Children want a car that turns into a robot by itself. We need a pocket-sized toy coupe with no batteries. The child gives it a shove and lets go, it rolls on across the floor, and when it hits a wall it springs up into a standing robot with head, torso, arms and legs. One press of the hand turns it back into a car, ready for the next run.

We import toys for supermarket chains, which reopen listing and price every year. Production may therefore move to another factory from one season to the next. The toy has to go together with simple hand tools and common bought parts, and no toy may need individual setting.

It is used indoors on tables and hard floors, and is stepped over, dropped and pulled about. It strikes walls, skirting boards and book edges. Nothing else has to fit it.

| Target | Value |
|---|---|
| Yearly volume | 300,000 |
| Car, length × width × height | at most 150 × 70 × 50 mm |
| Robot, standing height | 100 to 130 mm |
| Mass | at most 100 g |
| Roll after release at 1 m/s | at least 1 m |
| Opens and ends standing | wall struck squarely at 0.5 to 1 m/s |
| Lowest obstacle that opens it | 10 mm high |
| Press to fold and lock | at most 20 N |
| Backward push on the robot's chest, base held | 10 N, no damage |
| Push or pull anywhere on an open arm | 10 N, no damage |
| Power | the child's hand only |
| Safety | EN 71-1 and ASTM F963, age 4 and up |
| Assembly | no setting of single toys |

**Design reasoning**

Positions are in mm: x from the middle, y rearward from the rear axle, z above the road.

**1. Lift the chest level on four bars.** The car may be 50 high and the robot must reach 100, so the front has to rise a long way. A telescoping column would need several nested stages. A nose on a single hinge would end with its bonnet vertical. I use four bars: base, torso, chest and roof. The torso is 64.4 between pivots and the roof 68.7. The short sides are 9.6 on the chest and 11.8 on the base. The torso swings 98° and the chest arrives level again, 74.8 higher and 61.9 further back. The grille becomes the robot's chest and the roof hangs behind it. The middle bonnet panel tips up 90° with the head on its underside, and its edge sets the height at 115.

**2. Lift with a spring, not with the crash.** I estimate chest and arms at 25 g, torso and roof at 18 g. Raising them takes 0.025 × 9.81 × 75 + 0.018 × 9.81 × 37 = 25 mJ, or 29 mJ if the toy grows to 100 g. At 0.5 m/s the forward motion of even a 100 g car holds only 12.5 mJ. So a torsion spring sits on the hip pin: 0.7 wire, 3.9 mean diameter, 19.7 turns, 10 N mm per radian.
- Folded it is wound 223° and gives 39 N mm. Gravity asks about 21, or 25 at 100 g.
- Standing it is still wound 125° and holds the torso on its stop with 22 N mm.
- Over the swing it gives 52 mJ. The surplus opens the arms and covers friction.
- Wire stress is 32 × 39 / (π × 0.7³) = 1,160 MPa, about 1,340 at the inside of the coil, against roughly 2,000 MPa strength.

**3. Give the robot a front support.** The front wheels leave with the doors. Resting on the toes, 3.2 above the road, the robot would lean 3° and drag. An 11 mm roller between the feet, 45.5 ahead of the rear axle, lets it roll. Its axle can rise 1.4, so the car still stands on four tyres. The robot then leans 1.8° forward.

**4. Carry each door on two links.** On one pivot the door would turn with its arm. Two parallel links, 24.4 long, swing 65° and carry the door 18.2 outward and 18.8 forward without turning it. No separate drive is needed: a stud on the torso pushes a finger on the main link as the torso comes upright. A light spring shuts the door again.
- Shut, that spring holds the wheel with only 2.4 N mm / 24.4 = 0.1 N. A tongue on the door therefore hooks behind the rear shell's door flange.
- Pulled too far, the finger leaves the stud and the link's tail meets a post 3° later.
- A 10 N sideways push at the door's tail, up to 36 behind the elbow, puts 10 × 36 / 7.5 = 48 N into the guide link. That link buckles at about 98 N.

**5. Release by a lip under the grille.** An inertia weight would also answer to a car put down hard. A sliding lip answers only to contact. It spans z 6.4 to 8.5, so a 10 mm edge meets it, and stands ahead of the grille by about its 2.8 travel. Its tail pushes a latch in the torso off a post between the toes.
- The hook carries 39 / 26 = 1.5 N.
- I estimate 1.8 N to trip it over 1.35 mm, or 2.4 mJ. A 75 g car at 0.5 m/s brings 9.4 mJ.
- A wedge on the latch then lifts the torso off the post, so the hook cannot drop back in.

**6. Store the shove in a geared flywheel.** A pull-back spring must be wound backwards first, and the child only shoves. At 1 m/s a 100 g car holds 0.05 J, which covers 1 m only if drag stays under 0.05 N. Two steel discs, 15 × 2, turn 12.25 times as fast as the axle, at 1,065 rad/s, and add ½ × 1.56 × 10⁻⁷ × 1,065² = 0.09 J. The allowed drag becomes 0.14 N.
- One stage of that ratio with an 8-tooth pinion needs a 98-tooth wheel, 49 across at module 0.5. Two stages of 28 to 8 fit at 9 mm centres.
- A shove to 1 m/s in 0.1 s takes 1.7 N mm at the flywheel and about 3 N on the first tooth pair. At the tyres that is 1.7 × 12.25 / 11.5 = 1.8 N, above the car's weight: they slip unless the hand presses down too, or the ratio comes down.

**7. Choose materials by what rubs.** Body and structure are ABS, which is stiff and can be cemented. Links, trigger, latch and roller are acetal, because they slide or turn. The middle gear is PA6 between two acetal gears, so unlike plastics mesh. Tyres are TPE. Pins are headed steel, pressed into holes 0.02 under size and running in holes at least 0.1 over. There are no cables, boards or electric motors.

**Making**
- Plastics, 33 pieces of 26 shapes: injection moulded, which suits 300,000 a year. Main walls are 1.2 to 1.4, with about 1° of draft. Flanks, grille and cross holes need slides or side pins.
- Pins, axles and shafts, 17 of seven kinds: cold headed from wire, knurled where they hold, except the gear shafts.
- Flywheel discs: stamped, hole and rim in one stroke so that they are concentric.
- Springs, six: coiled wire.
- Bought: ten 2.2 × 8 tapping screws, one size throughout.

**Assembly**
1. Press the gears on their shafts and the discs on the flywheel pinion, lay them in the motor case and cement the lid.
2. Stretch tyres on wheels. Pin the front wheels into the doors.
3. Build the chest: trigger and spring, guide links, torso back, shoulder pins, arm springs, main links, bonnet.
4. Lay latch, its spring and the hip spring in the torso front, and screw it on.
5. Pin the roof to the legs, slide the body in and press the hip pin. Add the head spring, the head and the neck pin.
6. Set the rear shell on, turn over, lay in roller and motor, and screw on the floor.
7. Cement the spoiler, press on the rear wheels and pin the doors to their links.

For service, six screws from below open the base.

**Check**

| Target | Verdict |
|---|---|
| Volume | not shown: 9.9 million mouldings a year; cavities and cycle times have yet to be set |
| Car size | met: about 135 × 60 × 42, of 150 × 70 × 50 |
| Robot height | met: 115, within 100 to 130 |
| Mass | to be weighed: aim 75 g, piece estimate about 86 g |
| Roll 1 m | to be tested: average drag must stay under 0.13 N at 75 to 86 g |
| Opens, ends standing | to be tested, once it is worked out whether the surplus of up to 27 mJ tips it backward |
| 10 mm obstacle | to be tested: it meets the lip, whose top is at 8.5 |
| Fold with 20 N | to be tested: estimate 15 N |
| Chest push 10 N | to be tested: 104 N at the heel stops; yield estimated near 20 N |
| Arm 10 N | to be tested: the door's tail is estimated to bear 11 to 14 N sideways; up or down isn't calculated yet |
| Hand power | met: no battery; the hand winds spring and flywheel |
| Safety standards | to be tested, drops included |
| No setting | not shown: every stop is moulded in, but the hook clears its post by only 0.25; the tolerances must be added up |
| Hand tools, common parts | open: only the screws are stock parts, and stock pins should replace the plain headed ones where they fit; press-fit forces are still to be worked out |

Weak spots still open:
- Above about 1 m/s the robot is likely to fall over, as it has no ballast or damper; one must be added if faster runs count.
- The front tyres touch the road about 2° before the latch closes, which is why folding needs a firm press; less rise at the roller would ease it.
- In the car, a front wheel can be pushed 2 to 3 mm sideways, and the door's tongue slips out at an estimated 5 N; it needs a deeper hook.
- A forward nudge of 22 / 64 = 0.3 N at the chest starts to fold the robot. It springs back unless pressed home; a detent would hold it.

design.py (build123d, millimetres) builds the pieces and their assembly, and ends with product, the parts list, where each made piece names the folder of its shop programs. Its other words: bodies: what moves as one, the first standing still; joins: how the copies of a body hold; joints: a tree, each at 0 in the pose drawn; stops: copies that meet at the end of a range; loops: pins that close a linkage; couples: gears, screws, belts and cables; followers: pushed along until they touch; rolls: how it runs on the floor; springs: their two ends; order: each copy with the way it comes from, and how far; show: about six seconds of the product at work; along: threaded on before the wire is fixed; yearly: how many are made in a year; spec: the ratings, loads, sizes and flows of such a product. Part 1 of 3:

FILE: design.py
"""Crash-and-transform robot car. The nose points to -y; the rear axle lies at y = 0.

Body panels, chest and arms are drawn where they lie in the folded car, the torso and the
head where they stand in the robot. Outlines are (y, z) seen along x, (x, z) seen along y
and (x, y) seen along z; a third number is a corner radius.
"""

import functools
import math

from build123d import *


# Moulding and fits
WALL, THIN_WALL = 1.4, 1.2  # the thinner one for roof, torso back, legs and floor
DRAFT = 1
GAP = 0.3  # between panels that move
PLAY = 0.2  # in a running fit
PIVOT_PLAY = 0.1  # of a steel pin in an eye of the linkages, and at each end of a link's hub
GRIP = 0.02  # a hole that holds is this much under its pin; a rolled knurl, 0.2 over the wire, does the holding and passes no other hole; it is drawn smooth
LEAD = 0.3  # chamfer at the mouth of a bore
PIN_D, JOURNAL_D = 2, 2.5  # a stepped pin runs on its journal, and is held by its thinner tip
RUN_D = PIN_D + PLAY
PIVOT_D, JOURNAL_BORE = PIN_D + PIVOT_PLAY, JOURNAL_D + PIVOT_PLAY
TIGHT_D = PIN_D - GRIP
BOND = 0.05  # play of a peg that is cemented in, or only locates
PIN_HEAD_D, PIN_HEAD_H, TIP_L = 3.4, 0.7, 3.1
EYE_R = 2.3
SCREW_D, SCREW_L, SCREW_HEAD_D, SCREW_HEAD_H = 2.2, 8, 4.2, 1.8  # ST2.2 pan-head tapping screw
PILOT_D, CLEAR_D, BOSS_D, WELL_D, WELL_BOSS_D = 1.7, 2.5, 4.4, 4.7, 6.8
SPIGOT_H = 1  # a screw well takes the end of its boss this deep

# Wheels
WHEEL_D, TYRE_W, RIM_D, TYRE_BORE = 23, 6.5, 16.4, 16
AXLE_Z = WHEEL_D / 2
WHEELBASE = 86
FRONT_AXLE = (-WHEELBASE, AXLE_Z)
TYRE_X, HUB_X = 23.5, 25.5  # inner face of each tyre, and inner end of each hub
WHEEL_W, HUB_D = 6.3, 4.4
RIM_LIP_D, RIM_LIP_H = 17, 0.9
SPOKE_PAIRS, SPOKE_W, SPOKE_SPREAD, SPOKE_BACK_Z = 5, 1.05, 15, 4.3
NUT_RING_R, NUT_D, WHEEL_DISC_D = 2.6, 1.6, 8.8
TYRE_NOTCHES = 36
TYRE_GROOVE, TYRE_RELIEF = (9.1, 10.4, 3.9), 0.4  # cored from the inner face: inside, outside, depth; the tread ends short of that face
AXLE_L, STUB_HEAD_D = 2 * (HUB_X + TIP_L), 5.4
ROLLER_FLOAT = 1.4  # it can rise this much in its notches, so that the folded car runs on its four tyres
ROLLER_D, ROLLER_W, ROLLER_Y, ROLLER_AXLE_L = 11, 3.8, -45.5, 8
ROLLER_NOTCH_Z = (ROLLER_D + PIN_D) / 2 + ROLLER_FLOAT

# Body linkage: base, torso, chest and roof. Pivots as they lie in the car
HIP = (-28.5, 28.5)
WAIST = (-92, 18)  # torso to chest
NECK = (-85.5, 25)  # chest to roof and head
FOLD = 98  # the torso's swing
ROOF_SWING = 90
LONG_PIN_HEAD_D, LONG_PIN_L, SHORT_PIN_L = 4, 35.8, 20.4


def swung(point, centre, angle):
    """A point of an outline turned about a centre, counter-clockwise."""
    u, v, a = point[0] - centre[0], point[1] - centre[1], math.radians(angle)
    return (centre[0] + u * math.cos(a) - v * math.sin(a), centre[1] + u * math.sin(a) + v * math.cos(a), *point[2:])


def polar(centre, radius, angle):
    return swung((centre[0] + radius, centre[1]), centre, angle)


def moved(point, by):
    return (point[0] + by[0], point[1] + by[1])


WAIST_UP = swung(WAIST, HIP, -FOLD)
LIFT = (WAIST_UP[0] - WAIST[0], WAIST_UP[1] - WAIST[1])  # the chest's way from car to robot
NECK_UP = moved(NECK, LIFT)
DECK_PIVOT = moved(NECK, ((LIFT[0] + LIFT[1]) / 2, (LIFT[1] - LIFT[0]) / 2))  # a quarter turn about it lifts the neck as far

# Arms: each door hangs on a parallelogram of two links
SHOULDER, ELBOW = (17.8, -93.5), (23.5, -69.8)
GUIDE_STEP = (-4, 6.8)  # from the main link's pins to the guide link's
GUIDE_SHOULDER, GUIDE_ELBOW = moved(SHOULDER, GUIDE_STEP), moved(ELBOW, GUIDE_STEP)
ARM_SWING = 65
ELBOW_OUT = swung(ELBOW, SHOULDER, -ARM_SWING)
REACH = (ELBOW_OUT[0] - ELBOW[0], ELBOW_OUT[1] - ELBOW[1])  # the left door's way from car to robot
LINK_Z, LINK_H, GUIDE_Z, GUIDE_H, GUIDE_W, GUIDE_EYE_R = 16.4, 3.2, 16.1, 2.2, 2.4, 2.4
HUB_Z, SHOULDER_HUB_Z = (10.6, 18), (14.7, 23.4)  # of the main link's elbow and of its shoulder
GUIDE_EYE_H = 2 * (HUB_Z[1] - GUIDE_Z)
GUIDE_SEAT_Z = HUB_Z[1] - GUIDE_EYE_H - PIVOT_PLAY  # frame and door steady each guide pin up to here, close under the link
LINK_PIN_L = 13
LINK_SHANK = [(16.6, -93.5), (20, -94), (20.7, -91), (20.7, -83), (21.3, -78), (21.3, -74), (22.6, -72.4), (24, -71), (22.8, -68.6), (19.1, -71), (17.2, -84)]  # cranked to clear the wheel tub
# A stud on the torso pushes a finger on the main link, and a spring shuts the door again; a pull on the door only lifts the finger off
STUD_R, STUD_D, STUD_X, STUD_HEADING = 4.7, 3.6, 13.4, 46
STUD = polar(WAIST_UP, STUD_R, STUD_HEADING)
FINGER = [(17.8, -93.1), (11.9, -94.1, 0.7), (12.3, -92, 1.5), (14.6, -90.2, 2), (18, -90.6, 1), (19.4, -92.5)]
FINGER_Z = 19.3
# The link's tail, as it lies in the robot, meets a post on the frame when the arm is pulled further out
LINK_TAIL, ARM_OVER = [(11.7, -93.3, 0.3), (15, -93.3), (17.8, -92.5), (17.8, -95.8), (14.6, -96.4, 3), (11.7, -95.4, 0.8)], 3
STOP_POST, STOP_POST_Z = (10.6, 14.2, -93.1, -89.5), 16.2
ARM_SPRING_Z, ARM_SPRING_HEADING = 11.8, 62.4
SPRING_PEG, SPRING_PEG_D = polar(SHOULDER, 5.2, 82), 1.6  # under the link

# Bonnet: side profiles from the chin to the cowl, from the middle outward
BONNET_NET = [
    (0, [(-109, 2), (-110, 9), (-109.8, 15.5), (-108.2, 21.5), (-103, 25), (-96, 27.6), (-88, 29.5), (-78, 30.6)]),
    (6, [(-108.5, 2), (-109.5, 9), (-109.2, 15.5), (-107.4, 21.3), (-102.4, 24.8), (-95.7, 27.4), (-88, 29.3), (-78, 30.4)]),
    (10.5, [(-107, 2), (-107.9, 9), (-107.5, 15.5), (-105.6, 20.7), (-101.2, 24.2), (-95.3, 26.9), (-88, 28.8), (-78, 30)]),
    (14, [(-105.5, 2), (-106.3, 9), (-106, 15.5), (-104.2, 20.5), (-100.4, 24), (-95, 26.6), (-88, 28.2), (-78, 29.5)]),
    (18, [(-104.2, 2), (-104.9, 9), (-104.7, 15.5), (-103.2, 20.8), (-99.6, 25.4), (-94.5, 29.3), (-88, 30.6), (-78, 30)]),
    (23, [(-103, 2), (-103.6, 9), (-103.5, 15.5), (-102.1, 20.6), (-98.6, 25.2), (-93.7, 28.8), (-88, 30), (-78, 29.4)]),
    (27.5, [(-100.5, 2), (-101.2, 9), (-101.2, 15), (-99.8, 19), (-96.8, 22.7), (-92.4, 25.5), (-87.5, 26.7), (-78, 26.2)]),
]
BONNET_CHIN = (23.6, 5, 3)  # its lower corner
BONNET_EDGE = [(23.1, 0), (26.6, 35)]  # the slanted seam against the fender
COWL = [(10, -83), (18.7, -81.3), (27, -89.2)]  # the rear edge, seen from above
HATCH = [(5.9, -100.8), (9.6, -83), (9.6, -80)]  # the opening for the head
GRILLE_FRAME = [(5, 10, 0.6), (6.1, 17.5, 9), (5, 22.9, 4.6)]
GRILLE_RIM, GRILLE_PROUD = 1, 0.7
MESH_PITCH, MESH_CELL, MESH_DEPTH = (1.9, 0.8), (1.3, 1), 0.4
INTAKE = [(7.8, 10.8, 0.8), (22, 10.8, 1.5), (22, 16, 1.5), (9, 16, 1)]
LAMP = [(11.4, 19.2, 0.4), (22.8, 19.2, 0.6), (22.3, 22.8, 0.6), (13.8, 22.8, 0.8)]
LAMP_LENS = [(13.4, 19.9, 0.3), (21.8, 19.9, 0.3), (21.5, 22.1, 0.3), (14.8, 22.1, 0.4)]
LAMP_LEDGE = [(10.6, 17.9), (23.4, 17.9), (23.4, 18.4), (10.9, 18.4)]
FENDER_CREASE = [(12.6, -100.2), (13.1, -100.4), (17.2, -83), (16.7, -82.8)]
RECESS = 0.5
CHIN_SLOT = [(10.2, 3), (10, 7), (8.2, 7.2), (8, 8.9)]
CHEST_SCREW, CHEST_SCREW_Z = (9.2, -101.9), 12
TRIGGER_STOP_W, TRIGGER_STOP_Z = 1, 11.5  # a rib behind the grille

# Chest frame and trigger
FRAME_Z, WING_T = 6, 2
FRAME_WING = [(6, -104.4), (8.2, -104.4), (11.5, -104.2), (20.9, -95.4, 3), (20.9, -91.5, 1), (16.4, -84, 1), (10.6, -84, 1), (10.6, -97.2), (6, -97.2)]
WING_WALL, WING_WALL_Z = [(7, -99.3), (12.3, -99.3), (12.3, -89.5), (10.6, -89.5), (10.6, -97.2), (7, -97.2)], 14.6  # round the slot for the torso's arm
WING_RIBS = [((11.4, -100.4), SHOULDER), ((11.4, -93.5), SHOULDER), (GUIDE_SHOULDER, SHOULDER)]
GUIDE_WEB = (11.3, STOP_POST[1], -90.5, GUIDE_SHOULDER[1])  # ties the guide pin's boss to the post
WING_RIB_W, WING_RIB_Z = 2, 10.2
SPRING_SEAT_D, DOOR_PAD_W = 6.1, 2
FRAME_RIB_X = (5.8, 7.6)
FRAME_RIB = [(-103, FRAME_Z), (-88.5, FRAME_Z), (-82.7, 17.5), (-83, 27.4, 2.3), (-87.5, 27.4, 2.3), (-89.5, 22), (-95.5, 21, 2), (-99.3, WING_WALL_Z), (-99.4, CHEST_SCREW_Z), (-102.8, CHEST_SCREW_Z)]
DECK_Y, DECK_Z = (-101.9, -87.8), 12.4
BRIDGE = (-87.6, -82.9, 16.95, 18.35)  # holds the trigger's tail down
TRIGGER_TRAVEL, TRIGGER_W, TRIGGER_BAR_Z, TRIGGER_TOP = 2.8, 11.2, 15, 16.8
TRIGGER_SIDE = [(-108.6, 6.4), (-104.8, 6.4), (-104.7, 12.6), (-86, 12.6), (-81.9, 14.9), (-81.9, TRIGGER_TOP), (-100.6, TRIGGER_TOP), (-101.6, TRIGGER_BAR_Z), (-105.4, TRIGGER_BAR_Z), (-106.3, 13.8), (-106.4, 8.5), (-108.6, 8.5)]  # the ramp under its tail lets the latch by, should the lip be held in while folding
TRIGGER_LIP = [(7.7, -108.2), (7.7, -112.6, 1.2), (0, -113.6, 30)]  # ahead of the grille by its whole travel
TRIGGER_LIP_Z = (6.4, 8.5)
TRIGGER_SEAT_Y, TRIGGER_SPRING_Z = -91, 13.6
COIL_D, COIL_WIRE, COIL_TURNS, COIL_FITTED, COIL_FREE = 3, 0.2, 7, 8, 10
SEAT_L = 1.4

# Head
FLAP_LUG_X = (3.8, 5.5)
FLAP_LUG = [(-88.2, 29), (-87.8, 22.7, 2.2), (-83.2, 22.7, 2.2), (-83, 29)]
HEAD_SEAT = [(-20.6, 100), (-24.1, 114)]  # the slanted face on which the head lies
HEAD_PEG_Z, HEAD_PEG_END = 108, -25.4
SKULL = [(3, 102.3, 1.5), (4.7, 104.2, 2), (4.8, 110, 3), (3, 113, 2)]
SKULL_FRONT = -27.3
BROW = [(0, 108.3), (4, 109), (3.7, 111.2), (1.6, 112.4)]
CREST = [(0.9, 109.2), (1, 112.7)]
MASK = [(0, 104.4), (1.3, 103.4), (2.9, 104), (3.6, 107), (0, 107.4)]
BROW_SLOTS, BROW_SLOT = (1.7, 2.7), (0.4, 109.4, 110.9)  # their x; width, from z, to z
CHIN = [(0, 102.5), (1.1, 102.5), (0.8, 103.2), (0, 103.8)]
EAR = [(4, 105.6), (5.5, 106.2), (5.5, 109.6), (4, 110.4)]
SPRING_WAY = [(-2.2, 101), (2.2, 101), (2.2, 104.5), (-2.2, 104.5)]  # for the leg of the head spring
FACE_RIDGE = [(5, -20), (5, -26.6), (0, -28.7)]

# Roof: half sections from the waist line to the crown
ROOF_NET = [
    (-88, [(26, 15), (24.5, 21.5), (21, 26.4), (14, 27.4), (7, 27.7), (0, 27.8)]),
    (-77, [(27, 17), (26, 25), (22.5, 30.5), (15, 32.2), (7, 32.9), (0, 33.1)]),
    (-66, [(27, 18), (25.7, 27), (21, 33.9), (15, 36.3), (7, 37.4), (0, 37.7)]),
    (-55, [(27, 19), (25.2, 28), (19.8, 36.7), (14.5, 39.8), (7, 41), (0, 41.3)]),
    (-44, [(27, 19), (25.2, 28), (19.8, 37.4), (14.5, 40.7), (7, 42.1), (0, 42.4)]),
    (-33, [(27, 19), (25.2, 28), (19.8, 37), (14.5, 39.8), (7, 40.8), (0, 41.1)]),
    (-22, [(27, 19), (25.2, 28), (20.5, 35.2), (14.5, 37.3), (7, 37.8), (0, 37.9)]),
    (-11, [(27, 19), (25.2, 28), (20.8, 34.6), (14.5, 36.2), (7, 36.3), (0, 36.3)]),
    (0, [(27, 19), (25.2, 28), (20.8, 34), (14.5, 35.3), (7, 35.3), (0, 35.3)]),
]
BELT_Z = 28
ROOF_PLAN = [(10, -82.7), (18.4, -81, 6), (23, -75, 12), (24, -68, 12), (24, -8.8)]
DECK_HALF_W = 15
DOOR_SEAM = [(-43.3, 0), (-33.3, BELT_Z), (-26.7, 40)]  # from the sill to the top of the pillar
SIDE_WINDOW = [(-69, 29.2, 0.3), (-36.2, 29.2, 0.5), (-33, 36.4, 0.8), (-45, 37.6, 20), (-56, 35.6, 30)]
WINDSCREEN = [(17.6, -79.9, 4), (20.4, -74.5, 3), (14.6, -56.3, 1.5), (0, -55.3, 60)]
WINDSCREEN_FOOT = -81.7
ROOF_CHANNEL = [(10.2, -52), (11, -52), (13, -28), (7.6, -28)]
GLAZING = 0.2
SCOOP_X, SCOOP_W = 10.4, 6.4
SCOOP = [(-27.6, 37), (-27.2, 41.2), (-13.5, 37.8), (-13.2, 34)]
ROOF_NECK_LUG_X, ROOF_DECK_LUG_X = (7.9, 10.7), (11.8, 14.2)
ROOF_NECK_LUG = [(-87.8, 27.2, 2.1), (-87.8, 22.7, 2.2), (-83.7, 22.7, 2.2), (-79, 29, 3), (-69, 31), (-69, 34.9), (-77, 31.8), (-83, 29.1), (-83, 27.2)]
ROOF_DECK_LUG = [(-23, 38), (-19, 28.5, 2.8), (-14.6, 28.5, 2.8), (-12, 38)]  # the torso's heel swings past its front
ROOF_RIB, ROOF_RIB_X = [(-70, 30.8), (-50, 33.4), (-36, 35.2), (-25, 34.2), (-19, 35.6), (-19, 42), (-70, 42)], (8.5, 10.1)

# Doors: sections from the sill over the shoulder
DOOR_NET = [
    (-102, [(28.6, 0), (28.9, 9), (28.9, 17), (28.3, 23.5), (26, 28.2), (21, 30), (15, 30)]),
    (-88, [(28.6, 0), (28.9, 9), (28.9, 17), (28.3, 23.5), (26, 28.4), (21, 30.3), (15, 30.4)]),
    (-74, [(28.2, 0), (28.7, 9), (28.8, 17), (28.3, 24), (26.2, 28.3), (21, 29.6), (15, 29.8)]),
    (-60, [(27.8, 0), (28.3, 9), (28.6, 17), (28.3, 24.5), (26.4, 28.3), (21, 29.2), (15, 29.4)]),
    (-45, [(27.8, 0), (28.1, 9), (28.3, 17), (28.1, 24.5), (26.3, 28.3), (21, 29.2), (15, 29.4)]),
    (-30, [(27.8, 0), (28, 9), (28.1, 17), (27.9, 24.5), (26.2, 28.3), (21, 29.2), (15, 29.4)]),
]
SILL_Z, FENDER_FOOT_Z, FENDER_GAP = 4.6, 20, 0.4
TUB_X, TUB_WALL, TUB_R, ARCH_R = 21.7, 1.2, 13.3, 12.1
TUB_CHAMFER, TUB_BOSS_D = 1.4, 5.2  # the chamfer passes the bonnet's edge; the boss
TUB_PIP, TUB_PIP_D, FLARE_SEAM_W = (-91.8, 12.5), 1.6, 0.6
FLARE = [(12, 22.5), (15.2, 22.5), (15, 26.6), (13.2, 29.7), (12, 29.7)]  # (radius, x)
TUB_TONGUE_R, TUB_RING = 9, (6, 8.2, 0.6)  # the ring round the axle's head: inside, outside, height
# The lower lug carries both elbows; the upper one, which the roof passes, only the main link's
DOOR_LUGS = [
    ([(28, -74.4), (21.9, -74.4), (16.6, -62.2, 2.3), (20.5, -60, 2), (28, -59.2)], (7.1, HUB_Z[0] - PIVOT_PLAY)),
    ([(28, -73.2), (21.3, -72, 2.1), (21.3, -67.6, 2.1), (28, -66.4)], (HUB_Z[1] + PIVOT_PLAY, 20)),
]
DOOR_SHELF = ([(28, -66.4), (17.1, -65.3, 2.3), (17.1, -60.7, 2.3), (24, -59.8, 6), (28, -50.5)], (GUIDE_SEAT_Z - 2, GUIDE_SEAT_Z))  # steadies the guide pin, and runs out along the panel
# In the folded car a tongue on the door's tail lies behind the shell's jamb, and keeps door and front wheel in; its flared tip draws the door home
DOOR_TONGUE = [(27.2, -1.2), (22.2, -1.2, 1.2), (22.2, 1.5), (20.8, 3.3, 0.5), (21.8, 4.1, 0.5), (23.5, 2), (23.5, 0.1), (26.4, 0), (27.2, 0)]  # x, and the distance behind the door's rear edge
DOOR_TONGUE_Z = (8.9, 13.9)
DOOR_FRAME, DOOR_FRAME_W, DOOR_FRAME_X = (-76, -49, 13.6, 22.8), 1, 26  # ribs on the inside
DOOR_SILL = [(-72.4, 4), (-41.5, 4), (-41.5, 7), (-72.4, 7)]
DOOR_SCALLOP = [(-70.3, 8, 0.4), (-36, 8), (-36, 12.8), (-70.3, 12.8, 0.4)]
DOOR_HANDLE = [(-43.3, 22.8, 0.55), (-37.6, 22.8, 0.55), (-37.6, 24.1, 0.55), (-43.3, 24.1, 0.55)]
DOOR_LINE = [(-71.4, 14), (-70.9, 14), (-71.5, 27.5), (-72, 27.5)]
MIRROR = [(-68.2, 29.6, 0.9), (-64.7, 29.6, 0.5), (-64.7, 32.2, 0.7), (-67.2, 32.2, 1.3)]
MIRROR_STALK = [(-68.2, 27.2), (-64.6, 27.2), (-64.9, 30.2), (-67.7, 30.2)]
MIRROR_TIP_X, STALK_W, FENDER_TIP_X = 29.8, 2.6, 18.8

# Rear shell: level lines from the sill to the deck, each from the door seam round to the middle of the tail
DECK_HEIGHT, DECK_FALL = 35.3, 0.08
SHELL_NET = [
    [(28.5, -48, 0), (28.3, -31, 0), (29.2, -15, 0), (30.2, 0, 0), (29.3, 12, 0), (25.5, 20.3, 0), (13, 21.6, 0), (0, 22, 0)],
    [(28.2, -48, 12), (28, -31, 12), (28.9, -15, 12), (29.9, 0, 12), (29, 12, 12), (25.2, 20, 12), (13, 21.3, 12), (0, 21.7, 12)],
    [(28, -48, 22), (27.8, -31, 22), (28.5, -15, 22), (29.6, 0, 23), (28.7, 12, 23), (24.9, 19.7, 23), (13, 21, 23), (0, 21.4, 23)],
    [(25, -48, 28.5), (25, -31, 28.5), (26.3, -15, 29.5), (27.4, 0, 30), (26.2, 11.5, 29.3), (22.6, 18.8, 28.7), (12, 20.3, 28.7), (0, 20.7, 28.7)],
    [(20.3, -48, 36.4), (20.3, -31, 35.6), (21.3, -15, 34.8), (22.3, 0, 34.2), (21.4, 10.5, 33.2), (18.8, 16.5, 32.6), (10, 17.8, 32.6), (0, 18.1, 32.6)],
]
SHELL_DECK_LINES = [
    [(16, -48), (16, -31), (16.2, -15), (16.5, 0), (16, 9), (14, 13.6), (8, 14.4), (0, 14.6)],
    [(11, -48), (11, -31), (11, -15), (11, -1), (10.8, 6), (9.5, 9), (5, 9.6), (0, 9.8)],
]
SHELL_OPENING_Y = -7.8
REAR_ARCH_R, REAR_FLARE_R, REAR_FLARE_PROUD = 13, 15.2, 0.45
TAIL_SEAM_Z = 19.5
SHELL_SILL = [(-50, SILL_Z), (-36, SILL_Z), (-10, 6.6)]
JAMB = [(24.2, 8.5), (23.4, 22, 12), (21, 28), (19.4, 32), (19, 37), (30, 37), (30, 8.5)]  # the flange behind each door
SILL_STRIP = [(-46, 2), (-10, 2), (-13, 10), (-46, 7)]
SIDE_SCOOP = [(-44, 12), (-29, 13.6, 14), (-19.6, 22.5, 7), (-21.5, 27.6, 3), (-40, 27.9)]
FUEL_CAP, FUEL_CAP_D = (-24.9, 32.6), 5.4
ENGINE_COVER = [(-7.3, 35), (-7, 37.2), (4.5, 35.7), (5, 34)]
LOUVRES, LOUVRE_PITCH, LOUVRE_W = 4, 2.6, 11
SHELL_SCREWS, SHELL_SCREW_Z = [(22, -18), (16.5, 7.5)], 19.5
MOTOR_RIB_X, MOTOR_RIB_Y = 5, (-7, 6)
BEARING_X, BEARING_W, BEARING_WEB = (21.6, 22.85), 6, 3  # floor and shell close round the axle beside each wheel
WING = [(9.3, 35.7, 0.3), (14.8, 36.5, 0.3), (14.6, 37.8, 0.4), (11, 37.4, 4), (9.4, 36.7, 0.4)]
WING_TIP = [(10.2, 34.9, 0.8), (14.4, 34.7, 1.5), (15.2, 36.6, 1), (14.7, 38.2, 1), (11.2, 37.9, 2), (9, 36.5, 0.8)]
WING_HALF_SPAN, PYLON, PYLON_Z, PYLON_PEG_D = 16, (8, 11.7), 34.4, 2.6

# Floor, legs and feet
FLOOR_Z = 3.2
FLOOR_TOP = FLOOR_Z + THIN_WALL
FOOT = [(2.2, -54.8, 2), (4.2, -56.5, 2), (10.4, -56.5, 2), (12.4, -53.5, 3), (14.6, -38, 3), (14.6, -32), (2.2, -32)]
FLOOR_PLAN = [(4.4, -57.9, 0.5), (5.2, -56.5), *FOOT[2:4], (14.2, -41), (23.8, -41), (23.8, -44.2, 0.6), (27.4, -44.2, 0.6), (27.4, -41), (26.3, -40), (26.4, -13.6, 1), (22.9, -13.6), (22.9, 12.4), (19.6, 12.4), (19, 14)]
SILL_WALL, SILL_WALL_Z = (24.8, 26, -41, -14.2), 8  # closes the gap under the sill
DOOR_REST, DOOR_REST_Y = [(24.8, FLOOR_TOP), (26.5, FLOOR_TOP), (26.45, 6), (25.3, SILL_WALL_Z), (24.85, SILL_WALL_Z)], (-43.6, -40.6)  # a ramp that leads the door's tail home
VALANCE_FOOT = [(21.5, 8), (20.6, 13.6, 4), (10, 14.8, 40), (0, 15, 80)]
VALANCE_TOP = [(28.6, 8), (25.6, 19.8, 7), (12, 21.2, 40), (0, 21.5, 80)]
VALANCE_KNEE_Z, VALANCE_FRONT = 14.5, 12.6
CRADLE_X, CRADLE_W = (7.8, 9.2), 8
FOOT_SIDE = [(-58, 0), (-58, 7.2), (-30, 13), (-30, 0)]
FOOT_PLATE, FOOT_ROUND = [(4.6, -53.2, 0.5), (9.4, -53.2, 0.5), (12, -39.5, 0.5), (4.1, -39.5, 0.5)], 1
LEGS_TOP = 22
LEGS_PLAN = [(20, -21.8), (20, -31.6, 1), (14, -33.6)]
SHIN = [(-38, FLOOR_TOP), (-37.2, 11), (-34.2, LEGS_TOP, 1), (-30, LEGS_TOP), (-30, FLOOR_TOP)]
SHIN_X = (3.6, 14.6)
PISTONS = [(8, 3.2), (11.9, 2)]  # x and diameter
PISTON_STEPS = [(-37, 10, 14.2), (-36.1, 13, 17.2), (-35.2, 16, 20.2)]  # y, from z, to z
LEDGE = [(-36.9, FLOOR_TOP), (-36.6, 15.6, 0.5), (-33, 16.2), (-33, FLOOR_TOP)]
TOWER_X, TOWER_BRACKET_Z = (14.5, LONG_PIN_L / 2), 19
TOWER = [(-32.2, LEGS_TOP - 0.5), (-22, LEGS_TOP - 0.5), (-14.4, 29.5, 2.5), (-14.8, 34, 2.5), (-20, 34, 2.5), (-31.4, 31.4, 3)]
HEEL_PAD = (10.6, 15, -25.4, -22.1)
HEEL_Z = 23
LEG_SCREW, LEG_SCREW_Z = (12.2, -28.5), 9
FLOOR_SCREWS = [(LEG_SCREW, LEG_SCREW_Z), *((centre, SHELL_SCREW_Z) for centre in SHELL_SCREWS)]
FLOOR_RIBS = [(LEG_SCREW, (20.5, -17), 9.8), (LEG_SCREW, (8.6, -21.5), 9.8), ((8.5, -14.5), (8.5, -3.5), 8.6)]  # from, to and top: they tie the legs to shell and cradles
POST_W, POST_Y = 4.4, (-57.9, -55)  # the catch between the toes
POST_SPREAD, POST_TAPER = 0.5, 2.5  # wider by this at each side of its foot; degrees
POST_WEB, POST_WEB_X = [(-57.7, FLOOR_TOP), (-57.3, 10, 1), (-53, 10, 2), (-49, 8.4), (-49, FLOOR_TOP)], (2.3, 4.4)
POST_LIP = [(-36.8, 56.4), (-36.8, 54.8), (-36.4, 54.8), (-35.1, 56), (-35.1, 57.3), (-36, 59.1)]  # as it lies in the torso

# Torso
TORSO_HALF_W, TORSO_TOP, TORSO_BACK_Y = 14.2, 78, -21.5
TORSO_SEAM = [(-31.6, 20), (-31.6, 42.6), (-35.6, 46.6), (-35.6, 90)]
TORSO_PROFILE = [(-31, 24.8), (-32.2, 24.8), (-33, 26), (-33, 41.8), (-38.8, 46.6), (-39.8, 48.4), (-39.8, TORSO_TOP - 0.1), (-35.6, TORSO_TOP), (-31, TORSO_TOP)]
TORSO_SECTION = [(TORSO_HALF_W, -30), (TORSO_HALF_W - 0.15, -37.2), (10, -39), (4, -39.8)]
RIBS = [
    [(4, 70.9), (14.2, 71.6), (19.6, 74.9), (19.2, 76.5), (17.6, 77.7), (4.6, 77.7), (5.4, 74.2)],
    [(4, 64.8), (12.2, 65.2), (17, 68), (16.6, 69.6), (15.1, 70.6), (3.8, 70), (5.2, 67.6)],
    [(4, 58.4), (10.6, 59), (15.8, 61.9), (15.3, 63.5), (13.8, 64.3), (3.9, 63.9), (5.2, 61.4)],
]
RIB_CROWN, RIB_SWEEP, RIB_BEVEL = -43.2, 0.25, 1  # y in the middle, its fall to the side, and the bevel
RIB_RELIEF = 0.5  # behind the ribs, for the folded links
# The breastplate is cored out from behind: all over, deeper behind the upper ribs and the pods, and by the screw's hole behind the lowest rib
ARMOUR_WALL, BREAST_CORE_Y = 1.5, -37.3
BREAST_CORE = [(5.8, 49), (9.5, 49), (12.2, 51), (12.2, 76.6), (5.8, 76.6)]
RIB_CORES = [[(6.1, 72.4), (13.8, 72.9), (17.4, 75.1), (16.6, 76.2), (6.1, 76.2)], [(6.1, 66.1), (11.8, 66.4), (14.8, 68.2), (14.2, 69.2), (6.1, 68.9)]]
POD_CORE = [(6.1, 48.8), (9.3, 47.2), (15.3, 51.1), (15.2, 54.7), (13.3, 55.7), (6.1, 52.9)]
RIB_STUDS = [(10, 75.2), (9.2, 67.7), (8.8, 61.5)]
HIP_POD = [(4.6, 48), (9.4, 45.6), (16.8, 50.4), (16.6, 55.6), (13.4, 57.2), (3.7, 53.4)]
POD_CROWN, POD_SWEEP = -42.2, 0.22
POD_SLOT = [(6.3, 49.7, 0.6), (12.2, 52.4, 0.6), (11.4, 54.4, 0.6), (5.5, 51.8, 0.6)]
BUCKLE = [(0, 49.2), (2.2, 50.4), (2.3, 52.6)]
CHEVRON = [(0, 43.8), (4.2, 47), (3.3, 49.4), (0, 47.9)]
STERNUM = [(2.8, 60.2), (4.2, 61.5), (2.7, 64.3), (4.2, 67.6), (2.7, 70.4), (4.4, 74.2), (3.4, 77.4)]
THIGH = [(4.6, 39.6), (10.6, 40.4), (13.9, 39), (13.9, 45), (4.6, 45)]
KNEE = [(6.2, 33), (13.5, 33), (13.7, 37.6), (10.6, 39.4), (5.9, 38.4)]
KNEE_BARS = [(29.4, 32), (26.4, 28.4)]
LEG_GAP, KNEE_TAB = [(3.4, 34.4), (3.6, 41)], [(2.8, 27), (3.6, 32.6)]
LEG_GAP_BAR, KNEE_NOTCH = (36, 37), [(1.8, 26), (1.8, 30.6)]
GROIN = [(3.2, 41.8), (4.4, 46.4)]
STERNUM_LINES, LINE_W = (64.3, 70.4), 0.5
HIP_ARC, HIP_ARC_D, HIP_ARC_W = (-22.6, 40), 15, 0.8  # on each flank of the torso
CHEVRON_CORE = [(0, 45.6), (2.5, 47.5), (2.5, 49)]
RELIEF = 0.7
HIP_CHEEK = [(-31.6, 24, 1.5), (-28, HEEL_Z + 0.1), (-22, HEEL_Z, 0.3), (-21.6, 31), (TORSO_BACK_Y, 36)]
BACK_PLATE_Z, CHEEK_X, CHEEK_TOP = 36, 10.6, 46
SPRING_CRADLE_X, SPRING_CRADLE_R, SPRING_KEEPER = 3.2, 2.6, (8, 31.6)  # the halves hold the hip spring on its axis, and wound, before the pin is in
TORSO_ARM_X, TORSO_EYE_R = (8, 10.2), 3.1
TORSO_SCREW, TORSO_SCREW_Y = (8, 62), -30.4

# Latch
LATCH_TRAVEL, LATCH_W, TRIP = 3, 8.4, 1.35  # the hook is free after this much of the trigger's travel
LATCH_Y, LATCH_Z = (-38.6, -35.2), 51.4
LATCH_SIDE = [(LATCH_Y[0], LATCH_Z), (LATCH_Y[1], LATCH_Z), (LATCH_Y[1], 81.1), (-32.4, 81.1), (-32.4, 82.1), (-37.5, 84.5), (LATCH_Y[0], 84.5)]
LATCH_HOOK = [(-39, 54.4), (-38.6, 54.4), (-37.4, 55.7), (-37.05, 55.7), (-37.05, 54.4), (-34, 54.4)]  # it overlaps the lip by 1, and passes it by 0.25 at the hip's stop
LATCH_WEDGE = [(-34, 59.6), (-35.6, 59.6), (-37, 62.4), (-39, 62.4)]  # lifts the torso off the catch, so that the hook cannot drop in again
KICK = 2  # degrees that the wedge opens the hip
POST_WINDOW = (53.1, 60)
LATCH_SEAT_Z = 63.4
SPINE_FOOT = [(-36, LATCH_Z - LATCH_TRAVEL + 1), (-25.5, BACK_PLATE_Z - 0.5), (-20, BACK_PLATE_Z - 0.5)]  # the rib behind the latch runs out toward the hip

# Flywheel motor
MODULE, WHEEL_TEETH, PINION_TEETH, SHIFT, BACKLASH = 0.5, 28, 8, 0.35, 0.1
STAGE = WHEEL_TEETH / PINION_TEETH
CENTRES = MODULE * (WHEEL_TEETH + PINION_TEETH) / 2
SHAFT_D, SHAFT_L, SHAFT_GRIP = 1.5, 17, 0.04  # the gear shafts carry no torque, and have no knurl
COLLAR_T, AXLE_COLLAR_D, SHAFT_COLLAR_D, SLEEVE_D = 0.6, 4, 2.6, 3  # each gear is pressed up to a collar
AXLE_GEAR_X, CLUSTER_X, FLY_PINION_X = (-5.7, -2.5), (-5.85, -1.8, 0.2), (-2.1, 0.7, 1.9, 6.2)
GEAR_RECESS = (5.2, 10.4, 1.7)  # in the axle gear: inside, outside, depth
FLYWHEEL_D, DISC_T, FLY_HUB_D, FLY_HUB_FLAT = 15, 2, 4, 1.6
CASE_R, CASE_WALL, CASE_HALF_W, CASE_BOSS_D, CASE_BOSS_X = 9, 1.1, 7.7, 4.8, 10
CASE_PEGS, CASE_PEG_D = [(7, AXLE_Z + 7), (-2 * CENTRES - 7, AXLE_Z - 7)], 1.5

# Torsion springs: wire, mean diameter, turns and degrees past them, pitch, the two legs, and the degrees that they are wound as they sit
HIP_SPRING = dict(wire=0.7, d=3.9, turns=20, past=-108.3, pitch=0.75, legs=(14, 10), wound=125)
ARM_SPRING = dict(wire=0.3, d=5.4, turns=5, past=88.4, pitch=0.4, legs=(5.5, 6.3), wound=215)
HEAD_SPRING = dict(wire=0.25, d=2.8, turns=8, past=-9, pitch=0.35, legs=(5.5, 4), wound=60)
HIP_SPRING_HEADING = 86.9  # its first leg bears under the deck pin
HEAD_WEB_Y = NECK[0] + (HEAD_SPRING["d"] + HEAD_SPRING["wire"]) / 2  # takes the head spring's leg
HEAD_WEB_W, HEAD_WEB_Z, HEAD_CRADLE = 9, 20.4, (1.6, 3.3, 24.3)  # the web is wider than the coil can slide between the flap's lugs; the cradle for its coil: width, diameter, top


def spot(axis, u, v, w):
    """The point (u, v) of an outline, at w along the axis."""
    return Vector({"x": (w, u, v), "y": (u, w, v), "z": (u, v, w)}[axis])


def whole(half):
    """A symmetric outline from its half at +x."""
    return [*half, *[(-p[0], *p[1:]) for p in reversed(half) if p[0]]]


def oblong(u0, u1, v0, v1, radius=0):
    return [(u0, v0, radius), (u1, v0, radius), (u1, v1, radius), (u0, v1, radius)]


def inset(corners, by):
    """The outline drawn in all round."""
    points = [Vector(p[0], p[1]) for p in corners]
    way = math.copysign(1, sum(a.cross(b).Z for a, b in zip(points, points[1:] + points[:1])))
    out = []
    for k, (p, corner) in enumerate(zip(points, corners)):
        a, b = (p - points[k - 1]).normalized(), (points[(k + 1) % len(points)] - p).normalized()
        q = p + Vector(0, 0, way).cross(a + b) * by / (1 + a.dot(b))
        radius = corner[2] if len(corner) > 2 else 0
        out.append((q.X, q.Y, radius and max(radius - by * math.copysign(1, way * a.cross(b).Z), 0.1)))
    return out


def outline(axis, corners, at):
    """The sketch of an outline, with its corner radii. at: its place on the axis, or a function of u for a slanted sketch."""
    place = lambda p: spot(axis, p.X, p.Y, at(p.X) if callable(at) else at)
    points, bends = [Vector(p[0], p[1]) for p in corners], []
    for k, (p, corner) in enumerate(zip(points, corners)):
        a, b = points[k - 1] - p, points[(k + 1) % len(points)] - p
        if len(corner) < 3 or not corner[2]:
            bends.append([p])
            continue
        half = math.radians(a.get_angle(b)) / 2
        run = min(corner[2] / math.tan(half), 0.49 * a.length, 0.49 * b.length)
        a, b = a.normalized(), b.normalized()
        bends.append([p + a * run, p + (a + b).normalized() * run * (1 - math.sin(half)) / math.cos(half), p + b * run])
    edges = []
    for bend, following in zip(bends, bends[1:] + bends[:1]):
        if len(bend) > 1:
            edges.append(Edge.make_three_point_arc(*map(place, bend)))
        edges.append(Edge.make_line(place(bend[-1]), place(following[0])))
    return Wire(edges)


def prism(axis, corners, start, end, draft=0):
    """An outline extruded from start to end; with draft it narrows toward the end."""
    if not draft:
        return Solid.extrude(Face(outline(axis, corners, start)), spot(axis, 0, 0, end - start))
    narrow = inset(corners, abs(end - start) * math.tan(math.radians(draft)))
    return Solid.make_loft([outline(axis, corners, start), outline(axis, narrow, end)], ruled=True)


def rod(axis, centre, d, start, end, draft=0):
    """A round boss or hole, d across at its start; with draft it narrows toward the end."""
    plane, length = Plane(spot(axis, *centre, start), z_dir=spot(axis, 0, 0, end - start)), abs(end - start)
    if draft:
        return Solid.make_cone(d / 2, d / 2 - length * math.tan(math.radians(draft)), length, plane)
    return Solid.make_cylinder(d / 2, length, plane)


def bore(axis, centre, d, start, end, both=False):
    """A hole with a lead-in where it starts, or at both ends."""
    plane, length, r = Plane(spot(axis, *centre, start), z_dir=spot(axis, 0, 0, end - start)), abs(end - start), d / 2
    mouth = [(0, -0.1), (r + LEAD + 0.1, -0.1), (r, LEAD)]
    far = [(u, length - w) for u, w in reversed(mouth)] if both else [(r, length), (0, length)]
    return plane.location * Solid.revolve(Face(outline("y", mouth + far, 0)), 360, Axis.Z)


def strip(a, b, width):
    """The outline of a rib from one point to another."""
    heading = math.degrees(math.atan2(b[1] - a[1], b[0] - a[0]))
    return [polar(p, width / 2, heading + way) for p, way in ((a, 90), (b, 90), (b, -90), (a, -90))]


def slab(x0, x1, y0, y1, z0, z1):
    return prism("z", oblong(x0, x1, y0, y1), z0, z1)


def blade(profile, xs, root, tip, draft=0.6):
    """A rib with a side profile, between two x at its root and thinner toward its tip; root and tip are heights."""
    ys = [p[0] for p in profile]
    return prism("x", profile, xs[0] - 1, xs[1] + 1) & prism("z", oblong(*xs, min(ys) - 2, max(ys) + 2), root, tip, draft)


def armour(corners, base, crown, sweep, bevel=0.7):
    """A bevelled plate that stands forward from y = base to a face that falls away to the side."""
    face = lambda x: crown + sweep * x
    return Solid.make_loft([outline("y", corners, base), outline("y", inset(corners, 0.12), lambda x: face(x) + 1.4 * bevel), outline("y", inset(corners, bevel), face)], ruled=True)


def armour_core(corners, crown, sweep, grow):
    """The hollow behind such a plate; grow widens it all round."""
    floor = lambda x: crown + sweep * x + ARMOUR_WALL - grow
    return Solid.make_loft([outline("y", inset(corners, -grow), TORSO_SEAM[-1][0] + 1), outline("y", inset(corners, 0.15 - grow), floor)], ruled=True)


def pair(*shapes):
    """The shapes and their mirror images on the other side."""
    return [*shapes, *(s.mirror(Plane.YZ) for s in shapes)]


def take(*shapes):
    add(shapes, mode=Mode.SUBTRACT)


def keep(shape):
    add(shape, mode=Mode.INTERSECT)


def faired(points):
    """Points of the cubic B-spline that these control, two to a span."""
    p = [points[0] * 2 - points[1], *points, points[-1] * 2 - points[-2]]
    spans = [((a + b * 4 + c) / 6, (a + b * 23 + c * 23 + d) / 48) for a, b, c, d in zip(p, p[1:], p[2:], p[3:])]
    return [q for span in spans for q in span] + [points[-1]]


def skin(net, depth, axis, corner=None, lid=None):
    """The solid under a smooth body surface, lofted along the axis through the rows of its net, depth below that surface.
    corner: an outline point through which each section is closed; lid: the inward normal of the last row, where that is a face of the body."""
    grid = list(zip(*(faired(list(column)) for column in zip(*map(faired, net)))))
    along, rows, columns = spot(axis, 0, 0, 1), len(grid), len(grid[0])
    square = lambda i, j: (grid[min(i + 1, rows - 1)][j] - grid[max(i - 1, 0)][j]).cross(grid[i][min(j + 1, columns - 1)] - grid[i][max(j - 1, 0)]).normalized()
    middle = grid[rows // 2]
    inward = math.copysign(1, square(rows // 2, columns // 2).dot(middle[0] + middle[-1] - middle[columns // 2] * 2))
    sections = []
    for i, row in enumerate(grid):
        normals = [square(i, j) * inward for j in range(columns)]
        if i in (0, rows - 1):
            normals = [lid if lid and i else n - along * n.dot(along) for n in normals]
        points = [p + n * depth for p, n in zip(row, normals)]
        back = [points[-1], *([spot(axis, *corner, row[0].dot(along))] if corner else []), points[0]]
        sections.append(Wire([Edge.make_spline(points, parameters=list(range(columns))), *(Edge.make_line(a, b) for a, b in zip(back, back[1:]))]))
    return Solid.make_loft(sections)


@functools.cache
def bonnet_skin(depth, upright=False):
    """upright: without the chin's tuck, as the inside is, so that the core draws."""
    rows = [(x, [(row[2][0] - 0.8, row[0][1]), (row[2][0] - 0.4, row[1][1]), *row[2:]] if upright else row) for x, row in whole(BONNET_NET[::-1])]
    return skin([[spot("x", y + 0.6 * (upright and k < 3), z, x) for k, (y, z) in enumerate(row)] for x, row in rows], depth, "x", corner=(-70, -2))


@functools.cache
def roof_skin(depth):
    return skin([[spot("y", *p, y) for p in whole(row)] for y, row in ROOF_NET], depth, "y")


@functools.cache
def door_skin(depth):
    return skin([[spot("y", *p, y) for p in row] for y, row in DOOR_NET], depth, "y", corner=(10, -2))


@functools.cache
def shell_skin(depth):
    rows = SHELL_NET + [[(x, y, DECK_HEIGHT - DECK_FALL * y) for x, y in line] for line in SHELL_DECK_LINES]
    return skin([[Vector(p) for p in whole(row)] for row in rows], depth, "z", lid=Vector(0, -DECK_FALL, -1).normalized())


def mesh(field, y0, y1):
    """The diamond cells of a grille that lie wholly in the field."""
    (across, up), (wide, high) = MESH_PITCH, MESH_CELL
    face, low = Face(outline("y", field, 0)), min(p[1] for p in field)
    centres = [((i + j % 2 / 2) * across, low + j * up) for i in range(-3, 12) for j in range(1, 15)]
    cells = [[(x - wide / 2, z), (x, z - high / 2), (x + wide / 2, z), (x, z + high / 2)] for x, z in centres]
    return [prism("y", cell, y0, y1) for cell in cells if all(face.is_inside(spot("y", *p, 0)) for p in cell)]


def before_seam(shift):
    """All that lies ahead of the seam between door and rear shell, which is moved back by shift."""
    return prism("x", [*((y + shift, z) for y, z in DOOR_SEAM), (DOOR_SEAM[-1][0] + shift, 50), (-120, 50), (-120, 0)], -40, 40)


def within_fenders(shift):
    """All that lies between the bonnet's two slanted edges, which are moved out by shift."""
    return prism("y", whole([(x + shift, z) for x, z in BONNET_EDGE]), -120, -70)


def before_cowl(shift):
    """All that lies ahead of the bonnet's rear edge, which is moved back by shift."""
    return prism("z", inset(whole([*COWL, (33, COWL[-1][1] - 5.7), (33, -120)]), -shift), -1, 40)


def hatch(shift):
    return prism("z", inset(whole([(HATCH[0][0], HATCH[0][1], 0.6), *HATCH[1:]]), shift), 21, 40)


def above(line, half_width=40):
    """All that lies above a side profile given from front to back."""
    return prism("x", [*line, (line[-1][0], 125), (line[0][0], 125)], -half_width, half_width)


def behind(line):
    """All that lies behind a side profile given from the bottom up."""
    return prism("x", [*line, (0, line[-1][1]), (0, line[0][1])], -40, 40)


def screw_well(centre, base, top):
    """The recess for a screw's head from below, and the hole on to the top of its boss."""
    return [rod("z", centre, WELL_D + 0.2, base, top - WALL, 0.7), rod("z", centre, CLEAR_D, top - WALL, top + 0.1)]


def spigot(axis, centre, seat, way):
    """The recess in the top of a screw well that locates the boss."""
    return bore(axis, centre, BOSS_D + 2 * BOND, seat + way * SPIGOT_H, seat)


def pilot(axis, centre, start, end):
    """The cored hole in which a screw forms its thread."""
    return rod(axis, centre, PILOT_D + 0.04, start, end, 0.6)


def about_x(centre, angle):
    return Pos(0, *centre) * Rot(angle, 0, 0) * Pos(0, -centre[0], -centre[1])


def make_bonnet():
    with BuildPart() as bonnet:
        add(bonnet_skin(0))
        keep(prism("y", whole([BONNET_CHIN, BONNET_EDGE[1]]), -120, -70))
        keep(before_cowl(0))
        # Horseshoe grille
        frame = whole(GRILLE_FRAME)
        field = inset(frame, GRILLE_RIM)
        add((prism("y", frame, -103, -113) - prism("y", field, -102, -114)) & bonnet_skin(-GRILLE_PROUD))
        take(Compound(mesh(inset(field, 0.05), -113, -103)) - bonnet_skin(MESH_DEPTH))
        # Air intakes and headlamps
        take(*pair(prism("y", INTAKE, -113, -98) - bonnet_skin(MESH_DEPTH)))
        take(*pair(Compound(mesh(inset(INTAKE, 0.1), -113, -98)) - bonnet_skin(WALL / 2)))
        take(*pair(prism("y", LAMP, -113, -96) - prism("y", LAMP_LENS, -114, -95) - bonnet_skin(MESH_DEPTH)))
        take(*pair(prism("z", FENDER_CREASE, 22, 35) - bonnet_skin(GLAZING), prism("y", LAMP_LEDGE, -113, -96) - bonnet_skin(GLAZING)))
        # Hollow, with two screw bosses, the sockets that steady the shoulder pins, and the trigger's stop
        boss, socket_z = rod("z", CHEST_SCREW, BOSS_D, CHEST_SCREW_Z, 26, -0.6), SHOULDER_HUB_Z[1] + PIVOT_PLAY
        socket = rod("z", SHOULDER, BOSS_D, socket_z, 30, -0.6)
        stop = prism("z", oblong(-TRIGGER_STOP_W / 2, TRIGGER_STOP_W / 2, -111, TRIGGER_SIDE[-2][0]), TRIGGER_STOP_Z, 24, -0.6)
        take(bonnet_skin(WALL, True).cut(stop, *pair(boss, socket)))
        take(*pair(pilot("z", CHEST_SCREW, CHEST_SCREW_Z, CHEST_SCREW_Z + SCREW_L), bore("z", SHOULDER, PIN_D + BOND, socket_z, FRAME_Z + SHORT_PIN_L + PLAY)))
        # Openings for the head and the trigger's lip
        take(hatch(0), prism("y", whole(CHIN_SLOT), -115, -104.5))
    return bonnet.part


def make_head_flap():
    """The middle panel of the bonnet; it carries the head on its underside."""
    folded = lambda y, z: moved(swung((y, z), NECK_UP, ROOF_SWING), (-LIFT[0], -LIFT[1]))
    seat, (peg_y, peg_z) = [folded(*p) for p in HEAD_SEAT], folded(HEAD_PEG_END, HEAD_PEG_Z)
    pad = prism("z", inset(whole([(x, folded(0, z)[0], r) for x, z, r in SKULL]), -0.2), 22, 32) & above(seat[::-1])
    with BuildPart() as flap:
        add(bonnet_skin(0) & hatch(GAP))
        take(bonnet_skin(WALL).cut(pad, *pair(blade(FLAP_LUG, FLAP_LUG_X, 30, 22)), rod("z", (0, peg_y), PIN_D, peg_z, 28)))
        keep(before_cowl(GAP))
        take(rod("x", NECK, RUN_D, -10, 10))
    return flap.part

def make_head():
    skull = whole(SKULL)
    ridge = prism("z", whole(FACE_RIDGE), 100, 115)
    with BuildPart() as head:
        add(Solid.make_loft([outline("y", skull, -20), outline("y", inset(skull, 0.3), SKULL_FRONT + 1.6), outline("y", inset(skull, 1), SKULL_FRONT)], ruled=True))
        add([prism("y", whole(part), -25, -29, 2) & ridge for part in (BROW, MASK)])
        wide, low, high = BROW_SLOT
        take(*pair(*[prism("y", oblong(x - wide / 2, x + wide / 2, low, high), -30, -26) - Pos(0, GAP, 0) * ridge for x in BROW_SLOTS]))
        add(prism("y", whole(CREST), -25, -28.6, 2))
        add(prism("y", whole(CHIN), -25, -27.9, 2))
        add(pair(prism("y", EAR, -20, -25, 2)))
        take(behind(HEAD_SEAT))
        take(prism("y", inset(skull, 1.2), -20, HEAD_PEG_END - 0.3, 2) - rod("y", (0, HEAD_PEG_Z), 3.9, -23.2, -27, -DRAFT))
        take(rod("y", (0, HEAD_PEG_Z), PIN_D + BOND, -20, HEAD_PEG_END - 0.3))
        take(prism("y", SPRING_WAY, -19, -23.6, 2))
    return head.part


def roof_trim():
    """What is cut off the roof's dome: all below the waist line, and the sides behind the pillars."""
    return [slab(-40, 40, -100, 10, 0, BELT_Z), *pair(slab(DECK_HALF_W, 40, -50, 10, 1, 49) - before_seam(-GAP))]


def round_roof(z):
    """All that lies round the roof's outline, from z upward."""
    return slab(-40, 40, -100, 10, z, 50) - prism("z", whole(ROOF_PLAN), 0, 60)


def make_roof():
    with BuildPart() as roof:
        add(roof_skin(0))
        # Glazing and the channels that lead to the scoops
        take(*pair(prism("x", SIDE_WINDOW, 15, 30) - roof_skin(GLAZING)))
        take(prism("z", [(0, WINDSCREEN_FOOT, 60), *whole(WINDSCREEN)], 28.5, 45) - roof_skin(GLAZING))
        take(*pair(prism("z", ROOF_CHANNEL, 35, 45) - roof_skin(GLAZING)))
        add(pair(deck_hump(SCOOP)))
        take(roof_skin(THIN_WALL))
        keep(prism("z", whole(ROOF_PLAN), 0, 50))
        take(*roof_trim())
        # Lugs for the neck pin and the deck pin
        add(pair(blade(ROOF_NECK_LUG, ROOF_NECK_LUG_X, 36, 22) - round_roof(ROOF_NECK_LUG[0][1])))
        add(pair(blade(ROOF_DECK_LUG, ROOF_DECK_LUG_X, 38.5, 28) & roof_skin(WALL / 2)))
        take(*pair(bore("x", NECK, TIGHT_D, ROOF_NECK_LUG_X[1] - 0.1, 0), bore("x", DECK_PIVOT, JOURNAL_BORE, ROOF_DECK_LUG_X[1], 0)))
        # Ribs that carry the deck into the dome
        add(pair(blade(ROOF_RIB, ROOF_RIB_X, 42, 30) & roof_skin(WALL / 2)))
    return roof.part


def deck_hump(profile):
    """A round-backed ridge on the engine deck, along the top of a side profile."""
    (y0, z0), (y1, z1) = profile[1:3]
    x0, x1 = SCOOP_X - SCOOP_W / 2, SCOOP_X + SCOOP_W / 2
    section = lambda y, z: outline("y", [(x0 - 0.6, z - 4.4), (x1 + 0.6, z - 4.4), (x1, z, 2), (x0, z, 2)], y)
    fall = (z1 - z0) / (y1 - y0)
    return Solid.make_loft([section(y0 - 1, z0 - fall), section(y1 + 1, z1 + fall)], ruled=True) & prism("x", [*profile[:1], (y0, z0 + 0.2), (y1, z1 + 0.2), *profile[3:]], 0, 20)


def about_front_axle(section):
    """A (radius, x) section turned about the front axle."""
    face = Face(outline("z", [(x, FRONT_AXLE[0] + r, *rest) for r, x, *rest in section], AXLE_Z))
    return Solid.revolve(face, 360, Axis((0, *FRONT_AXLE), (1, 0, 0))).rotate(Axis((0, *FRONT_AXLE), (1, 0, 0)), -100)


def door_top_trim():
    """What the door's shoulder gives up to the roof."""
    return prism("z", inset(whole(ROOF_PLAN), -GAP), 24, 40)


def on_door_edge(plan):
    """An outline drawn along the door's slanted rear edge, over the height of the tongue; it tapers inward."""
    (y0, z0), (y1, z1) = DOOR_SEAM[:2]
    bar = Solid.extrude(Face(outline("z", [moved(p, (0, y0 - GAP)) + p[2:] for p in plan], z0)), (0, y1 - y0, z1 - z0))
    return bar & prism("x", oblong(-50, -25, *DOOR_TONGUE_Z), 29, 20, 3)


def make_left_door():
    edge_x, floor_x = ROOF_PLAN[-1][0] + GAP, TUB_X + TUB_WALL
    with BuildPart() as door:
        # Panel, with sill, scallop, shut line and handle
        add(door_skin(0))
        add(prism("x", DOOR_SILL, 27, 32) & door_skin(-GAP))
        take(prism("x", DOOR_SCALLOP, 26, 32) - door_skin(MESH_DEPTH), prism("x", DOOR_LINE, 25, 32) - door_skin(GLAZING))
        add(prism("x", DOOR_HANDLE, 27, 29, 3))
        # Inside: the lugs, the shelf and a frame of ribs
        lugs = [prism("z", plan, 0, 30) & prism("x", oblong(-80, -50, *zs), 22, 16, 0.6).fuse(prism("x", oblong(-80, -50, *zs), 22, 29, -0.6)) for plan, zs in (*DOOR_LUGS, DOOR_SHELF)]
        frame = oblong(*DOOR_FRAME)
        ribs = prism("x", frame, DOOR_FRAME_X, 29, -DRAFT) - prism("x", inset(frame, DOOR_FRAME_W), DOOR_FRAME_X, 29, DRAFT)
        take(door_skin(WALL).cut(*lugs, ribs))
        keep(before_seam(-GAP))
        take(before_cowl(FENDER_GAP), door_top_trim(), slab(0, 40, -120, FRONT_AXLE[0], -5, FENDER_FOOT_Z), slab(0, 16.2, -120, 0, -5, 40), slab(0, FENDER_TIP_X, -120, 0, 24, 40))
        # Fender flare with its seam, and wheel tub
        add(about_front_axle(FLARE) - within_fenders(FENDER_GAP) - (door_skin(WALL / 2) & slab(0, 40, FRONT_AXLE[0] + 1, -60, -5, 40)))
        take(slab(TYRE_X, 40, -120, FRONT_AXLE[0], AXLE_Z - FLARE_SEAM_W / 2, AXLE_Z + FLARE_SEAM_W / 2) - about_front_axle(inset(FLARE, GAP)))
        add(about_front_axle([(0, TUB_X), (TUB_R - 0.1 - TUB_CHAMFER, TUB_X, 1), (TUB_R - 0.1, TUB_X + TUB_CHAMFER, 1), (TUB_R + 0.1, 27.5), (0, 27.5)]))
        take(prism("x", oblong(-120, -20, -5, SILL_Z), 31, 9, -0.6))
        add(rod("x", FRONT_AXLE, 2 * TUB_TONGUE_R, floor_x, TUB_X, 3))
        take(about_front_axle([(0, floor_x), (ARCH_R - TUB_CHAMFER / 2, floor_x), (ARCH_R, floor_x + TUB_CHAMFER / 2), (ARCH_R + 0.13, 31), (0, 31)]))
        # The wheel's bearing, the ring round the axle's head, and the pip beside it
        add(rod("x", FRONT_AXLE, TUB_BOSS_D, floor_x, HUB_X - PIVOT_PLAY, DRAFT))
        take(bore("x", FRONT_AXLE, JOURNAL_BORE, TUB_X, HUB_X))
        inside, outside, high = TUB_RING
        add(rod("x", FRONT_AXLE, outside, TUB_X, TUB_X - high, 10) - rod("x", FRONT_AXLE, inside, TUB_X, TUB_X - 1, -10))
        add(rod("x", TUB_PIP, TUB_PIP_D, TUB_X, TUB_X - RECESS, 20))
        # The tongue that locks it in the car
        add(on_door_edge(DOOR_TONGUE))
        # Mirror
        add(prism("x", MIRROR_STALK, edge_x, edge_x + STALK_W, 4))
        add(Solid.make_loft([outline("x", inset(MIRROR, by), x) for by, x in ((0, edge_x), (0.15, MIRROR_TIP_X - 1), (0.7, MIRROR_TIP_X))], ruled=True))
        # Holes for the elbow pins: the main one goes in from below, the guide's from above
        (_, (low, seat)), (_, (_, top)) = DOOR_LUGS
        take(bore("z", ELBOW, TIGHT_D, low, top + 0.5), bore("z", GUIDE_ELBOW, JOURNAL_D + BOND, GUIDE_SEAT_Z, seat), rod("z", GUIDE_ELBOW, TIGHT_D, seat, low - 0.5))
    return door.part


def make_right_door():
    with BuildPart() as door:
        add(make_left_door())
        mirror(about=Plane.YZ, mode=Mode.REPLACE)
    return door.part


def shell_trim():
    """What is cut off the rear shell's dome: doors, engine deck, wheel arches, and all below sill and tail seam."""
    below = prism("x", [*SHELL_SILL, (0, TAIL_SEAM_Z), (30, TAIL_SEAM_Z), (30, -5), (-50, -5)], -40, 40)
    return [before_seam(0), slab(-DECK_HALF_W - GAP, DECK_HALF_W + GAP, -60, SHELL_OPENING_Y, -4, 48), *pair(rod("x", (0, AXLE_Z), 2 * REAR_ARCH_R, 21, 39)), below]
